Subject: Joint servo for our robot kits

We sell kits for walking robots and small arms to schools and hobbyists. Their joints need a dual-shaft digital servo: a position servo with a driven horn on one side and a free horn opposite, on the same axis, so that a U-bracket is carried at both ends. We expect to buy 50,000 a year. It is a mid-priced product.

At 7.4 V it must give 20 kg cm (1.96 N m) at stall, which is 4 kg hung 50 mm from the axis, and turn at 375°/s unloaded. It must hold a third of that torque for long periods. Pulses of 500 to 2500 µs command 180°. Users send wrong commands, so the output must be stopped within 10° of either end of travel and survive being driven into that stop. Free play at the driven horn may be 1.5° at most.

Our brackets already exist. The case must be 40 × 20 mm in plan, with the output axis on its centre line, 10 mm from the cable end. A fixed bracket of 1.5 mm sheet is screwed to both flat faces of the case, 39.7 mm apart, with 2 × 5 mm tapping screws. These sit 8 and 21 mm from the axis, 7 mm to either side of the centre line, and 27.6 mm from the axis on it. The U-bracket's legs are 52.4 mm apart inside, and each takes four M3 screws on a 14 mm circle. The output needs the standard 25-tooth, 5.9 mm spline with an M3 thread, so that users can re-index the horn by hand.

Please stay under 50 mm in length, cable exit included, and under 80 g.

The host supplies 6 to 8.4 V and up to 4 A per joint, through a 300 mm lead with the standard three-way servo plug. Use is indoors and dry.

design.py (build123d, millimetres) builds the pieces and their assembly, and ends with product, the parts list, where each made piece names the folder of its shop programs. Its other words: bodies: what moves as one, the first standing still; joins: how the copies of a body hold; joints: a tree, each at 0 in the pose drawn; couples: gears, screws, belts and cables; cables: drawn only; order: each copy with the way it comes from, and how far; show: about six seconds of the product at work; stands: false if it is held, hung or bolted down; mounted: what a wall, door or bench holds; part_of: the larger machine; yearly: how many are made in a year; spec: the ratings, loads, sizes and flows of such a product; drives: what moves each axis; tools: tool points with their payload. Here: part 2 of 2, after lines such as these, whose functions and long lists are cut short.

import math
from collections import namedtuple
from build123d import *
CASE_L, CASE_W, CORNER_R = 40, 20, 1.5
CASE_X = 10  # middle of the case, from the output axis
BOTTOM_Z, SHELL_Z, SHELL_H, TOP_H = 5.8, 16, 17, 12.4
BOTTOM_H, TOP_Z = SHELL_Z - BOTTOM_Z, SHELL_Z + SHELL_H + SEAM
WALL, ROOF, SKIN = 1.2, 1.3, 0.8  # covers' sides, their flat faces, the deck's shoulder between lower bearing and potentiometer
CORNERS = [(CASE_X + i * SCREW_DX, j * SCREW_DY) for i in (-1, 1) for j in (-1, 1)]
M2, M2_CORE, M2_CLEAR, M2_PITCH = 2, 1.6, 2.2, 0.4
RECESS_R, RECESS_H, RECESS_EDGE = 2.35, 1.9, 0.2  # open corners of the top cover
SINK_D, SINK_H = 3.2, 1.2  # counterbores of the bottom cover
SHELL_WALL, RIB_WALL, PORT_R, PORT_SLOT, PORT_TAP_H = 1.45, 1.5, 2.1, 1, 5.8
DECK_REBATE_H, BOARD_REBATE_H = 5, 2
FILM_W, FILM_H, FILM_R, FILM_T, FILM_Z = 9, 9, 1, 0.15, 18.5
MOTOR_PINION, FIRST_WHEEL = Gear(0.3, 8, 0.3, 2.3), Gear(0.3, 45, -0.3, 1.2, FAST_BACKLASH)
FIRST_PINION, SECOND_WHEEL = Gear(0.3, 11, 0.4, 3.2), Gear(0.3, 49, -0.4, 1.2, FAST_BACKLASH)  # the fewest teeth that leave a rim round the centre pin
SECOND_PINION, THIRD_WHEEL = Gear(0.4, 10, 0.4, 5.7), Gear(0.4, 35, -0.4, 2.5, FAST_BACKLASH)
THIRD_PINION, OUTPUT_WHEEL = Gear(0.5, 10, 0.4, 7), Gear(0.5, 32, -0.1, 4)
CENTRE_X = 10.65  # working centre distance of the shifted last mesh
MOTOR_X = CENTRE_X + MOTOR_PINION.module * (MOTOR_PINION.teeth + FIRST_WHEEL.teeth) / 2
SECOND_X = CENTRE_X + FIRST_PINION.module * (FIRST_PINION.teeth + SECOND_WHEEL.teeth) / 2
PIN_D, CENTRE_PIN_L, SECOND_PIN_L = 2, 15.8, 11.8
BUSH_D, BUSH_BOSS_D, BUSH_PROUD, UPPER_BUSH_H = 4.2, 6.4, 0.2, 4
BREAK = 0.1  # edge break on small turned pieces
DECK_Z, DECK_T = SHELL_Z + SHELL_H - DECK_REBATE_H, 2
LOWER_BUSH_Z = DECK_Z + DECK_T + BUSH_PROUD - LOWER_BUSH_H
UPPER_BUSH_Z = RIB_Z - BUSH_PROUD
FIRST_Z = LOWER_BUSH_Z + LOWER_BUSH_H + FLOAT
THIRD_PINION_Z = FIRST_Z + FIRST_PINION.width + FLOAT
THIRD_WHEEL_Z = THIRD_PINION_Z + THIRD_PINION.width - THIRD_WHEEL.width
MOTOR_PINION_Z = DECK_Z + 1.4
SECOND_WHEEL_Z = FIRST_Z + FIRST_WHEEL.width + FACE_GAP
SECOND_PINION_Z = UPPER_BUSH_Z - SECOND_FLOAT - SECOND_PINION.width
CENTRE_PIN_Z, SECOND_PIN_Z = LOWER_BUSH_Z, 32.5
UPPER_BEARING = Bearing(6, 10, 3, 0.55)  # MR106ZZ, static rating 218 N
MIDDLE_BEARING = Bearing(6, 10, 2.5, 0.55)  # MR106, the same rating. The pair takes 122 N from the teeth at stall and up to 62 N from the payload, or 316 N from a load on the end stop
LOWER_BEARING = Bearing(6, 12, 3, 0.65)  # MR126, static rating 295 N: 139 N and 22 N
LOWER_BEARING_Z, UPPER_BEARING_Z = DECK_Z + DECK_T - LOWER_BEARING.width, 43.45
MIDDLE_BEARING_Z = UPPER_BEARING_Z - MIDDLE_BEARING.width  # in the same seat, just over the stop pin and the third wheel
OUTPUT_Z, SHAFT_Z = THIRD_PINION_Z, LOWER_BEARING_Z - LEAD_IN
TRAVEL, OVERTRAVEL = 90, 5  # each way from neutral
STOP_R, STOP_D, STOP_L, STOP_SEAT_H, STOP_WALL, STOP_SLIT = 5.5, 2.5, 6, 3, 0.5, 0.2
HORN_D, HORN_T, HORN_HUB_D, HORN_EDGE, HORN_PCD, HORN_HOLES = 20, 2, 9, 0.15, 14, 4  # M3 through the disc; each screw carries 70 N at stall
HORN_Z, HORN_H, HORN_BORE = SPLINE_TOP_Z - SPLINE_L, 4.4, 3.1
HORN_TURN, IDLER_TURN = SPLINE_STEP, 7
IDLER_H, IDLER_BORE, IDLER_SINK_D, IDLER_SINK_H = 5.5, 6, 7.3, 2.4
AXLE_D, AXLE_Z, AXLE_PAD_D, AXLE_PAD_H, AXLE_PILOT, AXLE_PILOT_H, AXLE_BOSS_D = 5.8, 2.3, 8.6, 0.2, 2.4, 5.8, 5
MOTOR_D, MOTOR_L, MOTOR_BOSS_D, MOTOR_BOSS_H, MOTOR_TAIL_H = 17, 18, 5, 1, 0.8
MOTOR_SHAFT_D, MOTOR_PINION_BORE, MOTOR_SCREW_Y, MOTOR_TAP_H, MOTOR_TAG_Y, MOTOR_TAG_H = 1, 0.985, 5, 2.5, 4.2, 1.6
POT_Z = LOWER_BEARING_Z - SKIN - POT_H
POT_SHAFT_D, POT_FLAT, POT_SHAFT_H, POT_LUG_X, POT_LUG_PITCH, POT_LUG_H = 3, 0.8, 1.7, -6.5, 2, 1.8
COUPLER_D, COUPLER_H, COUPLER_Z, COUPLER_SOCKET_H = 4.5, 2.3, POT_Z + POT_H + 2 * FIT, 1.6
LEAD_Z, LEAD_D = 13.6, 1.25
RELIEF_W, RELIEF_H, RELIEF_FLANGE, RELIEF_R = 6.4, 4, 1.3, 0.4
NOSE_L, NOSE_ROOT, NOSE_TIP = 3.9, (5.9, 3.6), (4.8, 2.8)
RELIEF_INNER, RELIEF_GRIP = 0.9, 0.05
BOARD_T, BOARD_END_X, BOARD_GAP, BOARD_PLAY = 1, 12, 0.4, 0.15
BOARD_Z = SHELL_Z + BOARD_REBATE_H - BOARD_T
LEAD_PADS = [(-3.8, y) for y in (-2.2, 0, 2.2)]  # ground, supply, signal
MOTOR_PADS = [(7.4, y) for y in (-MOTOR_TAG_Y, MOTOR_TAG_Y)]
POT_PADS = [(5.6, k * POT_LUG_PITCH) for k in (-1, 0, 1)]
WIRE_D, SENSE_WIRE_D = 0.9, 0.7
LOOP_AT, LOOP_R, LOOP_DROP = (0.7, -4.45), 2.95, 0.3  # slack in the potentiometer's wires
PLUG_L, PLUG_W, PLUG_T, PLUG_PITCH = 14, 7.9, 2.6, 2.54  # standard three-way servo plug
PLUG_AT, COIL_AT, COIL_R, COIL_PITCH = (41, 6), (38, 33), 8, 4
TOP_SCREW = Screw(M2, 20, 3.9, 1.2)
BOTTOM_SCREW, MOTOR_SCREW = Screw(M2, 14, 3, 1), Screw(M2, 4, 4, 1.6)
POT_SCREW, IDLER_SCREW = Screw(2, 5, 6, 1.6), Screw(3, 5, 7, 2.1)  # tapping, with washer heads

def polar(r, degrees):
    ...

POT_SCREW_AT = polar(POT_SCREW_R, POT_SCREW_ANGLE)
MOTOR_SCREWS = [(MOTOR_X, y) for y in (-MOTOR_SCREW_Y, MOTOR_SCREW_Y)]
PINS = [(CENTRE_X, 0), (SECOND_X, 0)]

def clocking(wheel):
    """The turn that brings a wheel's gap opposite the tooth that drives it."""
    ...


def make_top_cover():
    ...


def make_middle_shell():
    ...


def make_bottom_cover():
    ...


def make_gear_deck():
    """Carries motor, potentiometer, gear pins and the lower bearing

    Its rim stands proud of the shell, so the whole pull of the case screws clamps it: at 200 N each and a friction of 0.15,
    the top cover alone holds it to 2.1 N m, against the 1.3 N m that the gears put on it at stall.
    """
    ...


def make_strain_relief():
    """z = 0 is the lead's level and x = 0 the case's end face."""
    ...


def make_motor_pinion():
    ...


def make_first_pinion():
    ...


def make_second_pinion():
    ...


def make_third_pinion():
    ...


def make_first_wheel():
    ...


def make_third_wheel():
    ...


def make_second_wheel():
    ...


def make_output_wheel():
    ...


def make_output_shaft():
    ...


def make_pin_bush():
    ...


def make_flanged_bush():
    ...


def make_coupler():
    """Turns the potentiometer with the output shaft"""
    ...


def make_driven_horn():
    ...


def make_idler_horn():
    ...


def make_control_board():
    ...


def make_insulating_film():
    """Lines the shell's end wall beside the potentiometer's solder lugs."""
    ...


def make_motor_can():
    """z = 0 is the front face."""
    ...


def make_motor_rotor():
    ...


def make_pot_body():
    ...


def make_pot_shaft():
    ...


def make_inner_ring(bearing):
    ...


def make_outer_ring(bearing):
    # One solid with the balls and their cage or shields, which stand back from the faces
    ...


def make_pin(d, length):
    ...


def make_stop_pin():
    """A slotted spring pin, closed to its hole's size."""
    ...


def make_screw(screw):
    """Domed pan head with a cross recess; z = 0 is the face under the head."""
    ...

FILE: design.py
def make_plug():
    """The wires enter at x = 0; two bevelled edges key it in its socket."""
    with BuildPart() as plug:
        Box(PLUG_L, PLUG_W, PLUG_T, align=(Align.MIN, Align.CENTER, Align.MIN))
        chamfer(plug.edges().filter_by(Axis.X).group_by(Axis.Z)[-1], 0.6)
        with BuildSketch(Plane.YZ.offset(PLUG_L)):
            with Locations((0, PLUG_T / 2)), GridLocations(PLUG_PITCH, 0, 3, 1):
                Rectangle(1, 1)
        extrude(amount=-6, mode=Mode.SUBTRACT)
    return plug.part


# ---- Wiring
END_X = CASE_X - CASE_L / 2


def on_case(*stations):
    return [["case", list(point), list(way)] for point, way in stations]


def lead_wire(k):
    """One wire of the 300 mm lead, k = -1, 0 or 1 across it: from its pad through the strain relief, down to the floor, round the coil and out to the plug."""
    side, lying, crossing = k * LEAD_D, LEAD_D / 2, 1.6 * LEAD_D

    def abreast(x, y, z, heading, slope=0):
        dx, dy = polar(side, heading - 90)
        return (x + dx, y + dy, z), (*polar(1, heading), slope)

    stations = [((*LEAD_PADS[k + 1], BOARD_Z), (-0.3, 0, -1)),
                abreast(END_X + WALL + BREAK + RELIEF_INNER, 0, LEAD_Z, 180), abreast(END_X - RELIEF_FLANGE - NOSE_L, 0, LEAD_Z, 180),
                abreast(-20.5, 0.5, 11.5, 168, -1), abreast(-22.3, 6, 5, 84, -1.1), abreast(-13, 13, crossing, 30), abreast(14, 28, crossing, 35)]
    for quarter in range(8):
        angle = 90 - 90 * quarter
        x, y = polar(COIL_R + COIL_PITCH * quarter / 4, angle)
        stations.append(abreast(COIL_AT[0] + x, COIL_AT[1] + y, lying if quarter else crossing, angle - 90))
    stations += [abreast(COIL_AT[0], COIL_AT[1] + COIL_R + 2 * COIL_PITCH, lying, 0), abreast(COIL_AT[0] + COIL_R + 2.25 * COIL_PITCH, COIL_AT[1], lying, -90),
                 abreast(PLUG_AT[0] + 10, PLUG_AT[1] + 9, lying, -115), ((PLUG_AT[0], PLUG_AT[1] + k * PLUG_PITCH, PLUG_T / 2), (-1, 0, 0))]
    return on_case(*stations)


def motor_wire(pad):
    x, y = pad
    tag_z = DECK_Z - MOTOR_L - MOTOR_TAG_H / 2
    return on_case(((MOTOR_X - 0.15, y, tag_z), (-1, 0, 0)), ((x + 4, y, tag_z), (-1, 0, 0)), ((x, y, tag_z + 4), (0, 0, 1)), ((x, y, BOARD_Z), (0, 0, 1)))


def pot_wire(k):
    """k = -1, 0 or 1 across the lugs. Its loop lets the board be drawn out of the shell and turned over."""
    lug_z, r = POT_Z - POT_LUG_H + SENSE_WIRE_D / 2, LOOP_R - k * (SENSE_WIRE_D + 0.05)
    cx, cy = LOOP_AT
    return on_case(((POT_LUG_X + 0.15, k * POT_LUG_PITCH, lug_z), (1, 0, 0)), ((cx - r, cy, lug_z), (0, -1, 0)), ((cx, cy - r, lug_z), (1, 0, 0)),
                   ((cx + r, cy, lug_z - LOOP_DROP), (0.05, 1, -0.4)), ((*POT_PADS[k + 1], BOARD_Z + BOARD_T), (0.3, 0.3, -1)))


if __name__ == "__main__":
    bush, top_screw, bottom_screw, motor_screw = make_pin_bush(), make_screw(TOP_SCREW), make_screw(BOTTOM_SCREW), make_screw(MOTOR_SCREW)
    FLIP = (180, 0, 0)
    assembly = Compound(children=[
        Location((0, 0, SHELL_Z)) * make_middle_shell(),  # Middle shell-1
        Location((0, 0, TOP_Z)) * make_top_cover(),  # Top cover-1
        Location((0, 0, BOTTOM_Z)) * make_bottom_cover(),  # Bottom cover-1
        Location((0, 0, DECK_Z)) * make_gear_deck(),  # Gear deck-1
        Location((END_X, 0, LEAD_Z)) * make_strain_relief(),  # Strain relief-1
        Location((0, 0, BOARD_Z)) * make_control_board(),  # Control board-1
        Location((END_X + SHELL_WALL, 0, FILM_Z + FILM_H / 2), (0, 90, 0)) * make_insulating_film(),  # Insulating film-1
        Location((CENTRE_X, 0, LOWER_BUSH_Z)) * make_flanged_bush(),  # Flanged bush-1
        *[Location((x, y, UPPER_BUSH_Z + UPPER_BUSH_H), FLIP) * bush for x, y in PINS],  # Pin bush
        Location((CENTRE_X, 0, CENTRE_PIN_Z)) * make_pin(PIN_D, CENTRE_PIN_L),  # Centre pin-1
        Location((SECOND_X, 0, SECOND_PIN_Z)) * make_pin(PIN_D, SECOND_PIN_L),  # Second pin-1
        Location((MOTOR_X, 0, DECK_Z)) * make_motor_can(),  # Motor can-1
        Location((MOTOR_X, 0, DECK_Z)) * make_motor_rotor(),  # Motor rotor-1
        Location((MOTOR_X, 0, MOTOR_PINION_Z)) * make_motor_pinion(),  # Motor pinion-1
        Location((CENTRE_X, 0, FIRST_Z), (0, 0, clocking(FIRST_WHEEL))) * make_first_wheel(),  # First wheel-1
        Location((CENTRE_X, 0, FIRST_Z)) * make_first_pinion(),  # First pinion-1
        Location((SECOND_X, 0, SECOND_WHEEL_Z), (0, 0, clocking(SECOND_WHEEL))) * make_second_wheel(),  # Second wheel-1
        Location((SECOND_X, 0, SECOND_PINION_Z)) * make_second_pinion(),  # Second pinion-1
        Location((CENTRE_X, 0, THIRD_WHEEL_Z), (0, 0, clocking(THIRD_WHEEL))) * make_third_wheel(),  # Third wheel-1
        Location((CENTRE_X, 0, THIRD_PINION_Z + THIRD_PINION.width), FLIP) * make_third_pinion(),  # Third pinion-1
        Location((0, 0, OUTPUT_Z), (0, 0, clocking(OUTPUT_WHEEL))) * make_output_wheel(),  # Output wheel-1
        Location((0, 0, SHAFT_Z)) * make_output_shaft(),  # Output shaft-1
        Location((-STOP_R, 0, OUTPUT_Z + OUTPUT_WHEEL.width - STOP_SEAT_H)) * make_stop_pin(),  # Stop pin-1
        Location((0, 0, LOWER_BEARING_Z)) * make_inner_ring(LOWER_BEARING),  # Lower bearing inner ring-1
        Location((0, 0, LOWER_BEARING_Z)) * make_outer_ring(LOWER_BEARING),  # Lower bearing outer ring-1
        Location((0, 0, MIDDLE_BEARING_Z)) * make_inner_ring(MIDDLE_BEARING),  # Middle bearing inner ring-1
        Location((0, 0, MIDDLE_BEARING_Z)) * make_outer_ring(MIDDLE_BEARING),  # Middle bearing outer ring-1
        Location((0, 0, UPPER_BEARING_Z)) * make_inner_ring(UPPER_BEARING),  # Upper bearing inner ring-1
        Location((0, 0, UPPER_BEARING_Z)) * make_outer_ring(UPPER_BEARING),  # Upper bearing outer ring-1
        Location((0, 0, COUPLER_Z)) * make_coupler(),  # Coupler-1
        Location((0, 0, POT_Z)) * make_pot_body(),  # Potentiometer body-1
        Location((0, 0, POT_Z)) * make_pot_shaft(),  # Potentiometer shaft-1
        Location((0, 0, HORN_Z), (0, 0, HORN_TURN)) * make_driven_horn(),  # Driven horn-1
        Location((0, 0, 0), (0, 0, IDLER_TURN)) * make_idler_horn(),  # Idler horn-1
        *[Location((x, y, TOP_Z + TOP_H - RECESS_H)) * top_screw for x, y in CORNERS],  # Top screw
        *[Location((x, y, BOTTOM_Z + SINK_H), FLIP) * bottom_screw for x, y in CORNERS],  # Bottom screw
        *[Location((x, y, DECK_Z + DECK_T)) * motor_screw for x, y in MOTOR_SCREWS],  # Motor screw
        Location((*POT_SCREW_AT, POT_Z), FLIP) * make_screw(POT_SCREW),  # Potentiometer screw-1
        Location((0, 0, AXLE_Z), FLIP) * make_screw(IDLER_SCREW),  # Idler screw-1
        Location((*PLUG_AT, 0), (0, 0, 180)) * make_plug(),  # Plug-1
    ])


def made(folder, material, finish, **more):
    return {"folder": folder, "material": material, "finish": finish, **more}


def thread(male, d, pitch, at, z0, z1):
    return {"male": male, "d": d, "pitch": pitch, "from": [*at, z0], "to": [*at, z1]}


def bought_screw(name, screw, pitch, finish, grams):
    return {"bought": name, "material": "steel", "finish": finish, "grams": grams, "threads": [thread(True, screw.d, pitch, (0, 0), 0, -screw.length)]}


def hinge(name, body, x, z, **more):
    return {"name": name, "type": "hinge", "on": "case", "moves": body, "at": [x, 0, z], "axis": [0, 0, 1], **more}


def mesh(follows, drive, pinion, wheel, between):
    return {"follows": follows, "drive": drive, "ratio": -wheel.teeth / pinion.teeth, "between": between}


def put(copies, way=0, travel=0):
    return {"put": copies, "from": [0, 0, way], "travel": travel} if way else {"put": copies}


def four(name):
    return [f"{name}-{k}" for k in range(1, 5)]


NYLON, GEAR_STEEL, BRASS, BLACK = "PA6-GF30", "stainless steel 420", "brass C360", "#1c1b1f plastic"
SHELL_ALLOY, HORN_ALLOY, ACETAL = "aluminium 6063-T6", "aluminium 6061-T6", "acetal (POM)"
MOTOR = "brushed DC motor 17 x 18, 7.4 V, 18800 rpm, stall 11.8 mN m at 3.4 A"
POT = "servo potentiometer 11 mm, 5k linear, 220 deg, D shaft 3"
LOWER, MIDDLE, UPPER = "ball bearing MR126, open, 6 x 12 x 3", "ball bearing MR106, open, 6 x 10 x 2.5", "ball bearing MR106ZZ 6 x 10 x 3"
LOWER_RINGS, MIDDLE_RINGS, UPPER_RINGS = ([f"{end} bearing {ring} ring-1" for ring in ("inner", "outer")] for end in ("Lower", "Middle", "Upper"))

product = {
    "name": "Dual-shaft digital servo, 20 kg cm",
    "yearly": 50000,
    "pieces": {
        "Middle shell": made("middle_shell", SHELL_ALLOY, "#c42a44 anodised aluminium",
                             threads=[thread(False, M2, M2_PITCH, at, z, z + PORT_TAP_H) for at in CORNERS for z in (0, SHELL_H - DECK_REBATE_H - PORT_TAP_H)]),
        "Top cover": made("top_cover", NYLON, BLACK),
        "Bottom cover": made("bottom_cover", NYLON, BLACK),
        "Gear deck": made("gear_deck", NYLON, BLACK),
        "Strain relief": made("strain_relief", "TPE", "black rubber"),
        "Control board": made("control_board", "FR4", "green plastic"),
        "Insulating film": made("insulating_film", "PET", "clear"),
        "Pin bush": made("pin_bush", BRASS, "brass"),
        "Flanged bush": made("flanged_bush", BRASS, "brass"),
        "Motor pinion": made("motor_pinion", BRASS, "brass"),
        "First wheel": made("first_wheel", GEAR_STEEL, "stainless steel"),
        "First pinion": made("first_pinion", GEAR_STEEL, "stainless steel"),
        "Second wheel": made("second_wheel", GEAR_STEEL, "stainless steel"),
        "Second pinion": made("second_pinion", GEAR_STEEL, "stainless steel"),
        "Third wheel": made("third_wheel", GEAR_STEEL, "stainless steel"),
        "Third pinion": made("third_pinion", GEAR_STEEL, "stainless steel"),
        "Output wheel": made("output_wheel", GEAR_STEEL, "stainless steel"),
        "Output shaft": made("output_shaft", BRASS, "brass"),
        "Coupler": made("coupler", ACETAL, "white plastic"),
        "Driven horn": made("driven_horn", HORN_ALLOY, "aluminium"),
        "Idler horn": made("idler_horn", HORN_ALLOY, "aluminium"),
        "Centre pin": {"bought": "hardened needle roller 2 x 15.8, ISO 3096", "material": "bearing steel 100Cr6", "finish": "steel", "grams": 0.39},
        "Second pin": {"bought": "hardened needle roller 2 x 11.8, ISO 3096", "material": "bearing steel 100Cr6", "finish": "steel", "grams": 0.29},
        "Stop pin": {"bought": "slotted spring pin 2.5 x 6, ISO 8752", "material": "spring steel", "finish": "blackened steel", "grams": 0.14},
        "Motor can": {"bought": MOTOR, "material": "steel", "finish": "zinc steel", "grams": 17.8,
                      "threads": [thread(False, M2, M2_PITCH, (0, y), 0, -MOTOR_TAP_H) for _, y in MOTOR_SCREWS]},
        "Motor rotor": {"bought": MOTOR, "material": "steel", "finish": "steel", "grams": 0.15},
        "Potentiometer body": {"bought": POT, "material": "plastic", "finish": "dark green plastic", "grams": 1},
        "Potentiometer shaft": {"bought": POT, "material": "brass", "finish": "brass", "grams": 0.3},
        "Lower bearing inner ring": {"bought": LOWER, "material": "steel", "finish": "steel", "grams": 0.35},
        "Lower bearing outer ring": {"bought": LOWER, "material": "steel", "finish": "steel", "grams": 0.9},
        "Middle bearing inner ring": {"bought": MIDDLE, "material": "steel", "finish": "steel", "grams": 0.2},
        "Middle bearing outer ring": {"bought": MIDDLE, "material": "steel", "finish": "steel", "grams": 0.35},
        "Upper bearing inner ring": {"bought": UPPER, "material": "steel", "finish": "steel", "grams": 0.25},
        "Upper bearing outer ring": {"bought": UPPER, "material": "steel", "finish": "steel", "grams": 0.45},
        "Top screw": bought_screw("low pan head screw M2 x 20, cross recess, with locking patch", TOP_SCREW, M2_PITCH, "blackened steel", 0.47),
        "Bottom screw": bought_screw("small pan head screw M2 x 14, cross recess, with locking patch", BOTTOM_SCREW, M2_PITCH, "blackened steel", 0.32),
        "Motor screw": {"bought": "ISO7045 M2x4"},  # set with thread locker
        "Potentiometer screw": bought_screw("washer head tapping screw 2 x 5", POT_SCREW, -0.8, "zinc steel", 0.2),
        "Idler screw": bought_screw("washer head tapping screw 3 x 5", IDLER_SCREW, -1.06, "zinc steel", 0.6),
        "Plug": {"bought": "servo plug, female, 3-way, 2.54 mm pitch, 3 A", "material": "plastic", "finish": "black plastic", "grams": 0.5},
    },
    "bodies": {
        "case": ["Middle shell-1"],
        "output": ["Output wheel-1", "Output shaft-1", "Stop pin-1", "Driven horn-1", "Lower bearing inner ring-1", "Middle bearing inner ring-1", "Upper bearing inner ring-1", "Coupler-1", "Potentiometer shaft-1"],
        "third gear": ["Third pinion-1", "Third wheel-1"],
        "second gear": ["Second pinion-1", "Second wheel-1"],
        "first gear": ["First pinion-1", "First wheel-1"],
        "rotor": ["Motor rotor-1", "Motor pinion-1"],
        "idler": ["Idler horn-1"],
    },
    "joins": [
        ["Flanged bush-1", "Gear deck-1", "press"], ["Pin bush-1", "Top cover-1", "press"], ["Pin bush-2", "Top cover-1", "press"],
        ["Centre pin-1", "Flanged bush-1", "press"], ["Second pin-1", "Gear deck-1", "press"],
        ["Motor pinion-1", "Motor rotor-1", "press"],
        ["First pinion-1", "First wheel-1", "press"], ["Second pinion-1", "Second wheel-1", "press"], ["Third pinion-1", "Third wheel-1", "press"],
        ["Output shaft-1", "Output wheel-1", "press"], ["Stop pin-1", "Output wheel-1", "press"],
        ["Lower bearing inner ring-1", "Output shaft-1", "press"], ["Middle bearing inner ring-1", "Output shaft-1", "press"], ["Upper bearing inner ring-1", "Output shaft-1", "press"],
        # Push fits in the mouldings, which part by hand; the shoulders hold these rings
        ["Lower bearing outer ring-1", "Gear deck-1", "press"], ["Middle bearing outer ring-1", "Top cover-1", "press"], ["Upper bearing outer ring-1", "Top cover-1", "press"],
        # The horn slides onto the spline and seats on the shaft's end. The user indexes it, and fixes it with the kit's M3 x 6 as the bracket goes on
        ["Driven horn-1", "Output shaft-1", "rests"],
        ["Coupler-1", "Output shaft-1", "press"], ["Coupler-1", "Potentiometer shaft-1", "press"],  # on crush ribs
        ["Insulating film-1", "Middle shell-1", "glue"],
    ],
    "joints": [
        hinge("output", "output", 0, UPPER_BEARING_Z, range=[-TRAVEL, TRAVEL]),
        hinge("third gear", "third gear", CENTRE_X, THIRD_WHEEL_Z),
        hinge("second gear", "second gear", SECOND_X, THIRD_WHEEL_Z),
        hinge("first gear", "first gear", CENTRE_X, FIRST_Z),
        hinge("rotor", "rotor", MOTOR_X, DECK_Z),
        hinge("idler", "idler", 0, IDLER_SINK_H),
    ],
    "couples": [
        mesh("third gear", "output", THIRD_PINION, OUTPUT_WHEEL, ["Third pinion-1", "Output wheel-1"]),
        mesh("second gear", "third gear", SECOND_PINION, THIRD_WHEEL, ["Second pinion-1", "Third wheel-1"]),
        mesh("first gear", "second gear", FIRST_PINION, SECOND_WHEEL, ["First pinion-1", "Second wheel-1"]),
        mesh("rotor", "first gear", MOTOR_PINION, FIRST_WHEEL, ["Motor pinion-1", "First wheel-1"]),
    ],
    # 11.8 mN m x 281 x 65% (gears, bridge and lead) = 2.15 N m at stall, 0.65 N m sustained; 18800 rpm / 281 = 401 deg/s, less friction
    "drives": [{"joint": "output", "by": ["Motor can-1", "Motor rotor-1"], "rated": 0.65, "peak": 1.96, "speed": 375, "brake": False}],
    # The load hangs on the user's bracket: with the axis level, 4 kg at 50 mm stall the servo and a third of that is held for long
    "tools": [{"on": "Driven horn-1", "at": [*polar(HORN_PCD / 2, HORN_TURN), HORN_Z + HORN_H], "payload_kg": 4}],
    # Rails: VIN, 6 to 8.4 V, 3.4 A at stall on 7.4 V, from the host through the plug's red and black wires to J1; +3V3, 10 mA, from regulator U2.
    # Command: pulses of 500 to 2500 us on the white wire, through J1 and series resistor R6 to controller U1; R7 holds the line low without a host.
    # Motor: H-bridge Q1 to Q4, 5 A, with level shifters Q5 and Q6, through two wires from the pads M1.
    # Potentiometer: +3V3, wiper and ground through three wires to the pads RV1; U1 reads the wiper.
    # Limits in U1: it brakes before either end of travel and before a reversal, and never drives against the stop.
    # After 2 s at rest under more than a third of full drive, it cuts the drive to a third until the command reverses it; jitter of the pulses doesn't end the cut.
    # There is no brake, fuse or stop button: the host fuses and cuts VIN.
    "cables": [
        *[{"d": LEAD_D, "finish": f"{colour} plastic", "through": lead_wire(k)} for k, colour in ((-1, "black"), (0, "red"), (1, "white"))],
        *[{"d": WIRE_D, "finish": f"{colour} plastic", "through": motor_wire(pad)} for pad, colour in zip(MOTOR_PADS, ("black", "red"))],
        *[{"d": SENSE_WIRE_D, "finish": f"{colour} plastic", "through": pot_wire(k)} for k, colour in ((-1, "black"), (0, "yellow"), (1, "red"))],
    ],
    "order": [
        {"group": "motor", "steps": [put(["Motor can-1", "Motor rotor-1"]), put(["Motor pinion-1"], 1, 5)]},
        {"group": "first gear", "steps": [put(["First wheel-1"]), put(["First pinion-1"], 1, 4)]},
        {"group": "second gear", "steps": [put(["Second wheel-1"]), put(["Second pinion-1"], 1, 4)]},
        {"group": "third gear", "steps": [put(["Third wheel-1"]), put(["Third pinion-1"], -1, 5)]},
        {"group": "output gear", "steps": [put(["Output shaft-1"]), put(["Output wheel-1"], 1, 20), put(["Stop pin-1"], 1, 18)]},
        {"group": "top", "steps": [put(["Top cover-1"]), put(["Pin bush-1", "Pin bush-2"], -1, 18)]},
        {"group": "deck", "steps": [
            put(["Gear deck-1"]), put(["Flanged bush-1"], 1, 8), put(LOWER_RINGS, 1, 9), put(["Centre pin-1", "Second pin-1"], 1, 8),
            put(["@motor"], -1, 15), put(["Motor screw-1", "Motor screw-2"], 1, 20)]},
        put(["Middle shell-1"]),
        {"put": ["Insulating film-1"], "path": [[2, 0, 0], [0, 0, 16]]},
        put(["@deck"], 1, 28),
        # The gears go in greased. A sleeve through the empty nest backs the lower inner ring and the shaft's foot while all three bearings are seated
        put(["@first gear"], 1, 16), put(["@second gear"], 1, 16), put(["@output gear"], 1, 20), put(["@third gear"], 1, 20), put(MIDDLE_RINGS, 1, 13), put(UPPER_RINGS, 1, 10),
        put(["@top"], 1, 25), put(four("Top screw"), 1, 30),
        # With the output at neutral, the coupler goes into its slot in plain view, and the centred potentiometer into the coupler
        put(["Coupler-1"], -1, 24), put(["Potentiometer body-1", "Potentiometer shaft-1"], -1, 22), put(["Potentiometer screw-1"], -1, 20),
        # Motor and potentiometer come with their wires on. These and the lead are soldered to the programmed board while it is still outside.
        # The strain relief hangs on the lead: it is held against the shell's rim, and the cover's flared notch slides over its neck
        put(["Control board-1"], -1, 12), put(["Strain relief-1"], -1, 8),
        put(["Bottom cover-1"], -1, 12), put(four("Bottom screw"), -1, 22),
        put(["Idler horn-1"], -1, 6), put(["Idler screw-1"], -1, 10),
        put(["Driven horn-1"], 1, 6),
        {"put": ["Plug-1"], "from": [1, 0, 0], "travel": 10},
    ],
    # The idler is free, and turns along only when a U-bracket joins the horns
    "show": [{"move": {"output": angle, "idler": angle}, "seconds": seconds} for angle, seconds in ((TRAVEL, 1.3), (-TRAVEL, 2.2), (45, 1.5), (0, 1))],
    "stands": False,
    "mounted": ["Top cover-1", "Bottom cover-1"],
    "part_of": "robot arm or leg, whose bracket is screwed to both covers",
    "spec": {
        "grams": 70,
        "size": [None, CASE_W, 51.4],
        "volts": 7.4,
        "loads": [{"joint": "output", "newton_metres": 1.96}],
        "mates": [["Output shaft-1", "M3"], ["Driven horn-1", "PCD 14"], ["Idler horn-1", "PCD 14"]],
    },
}
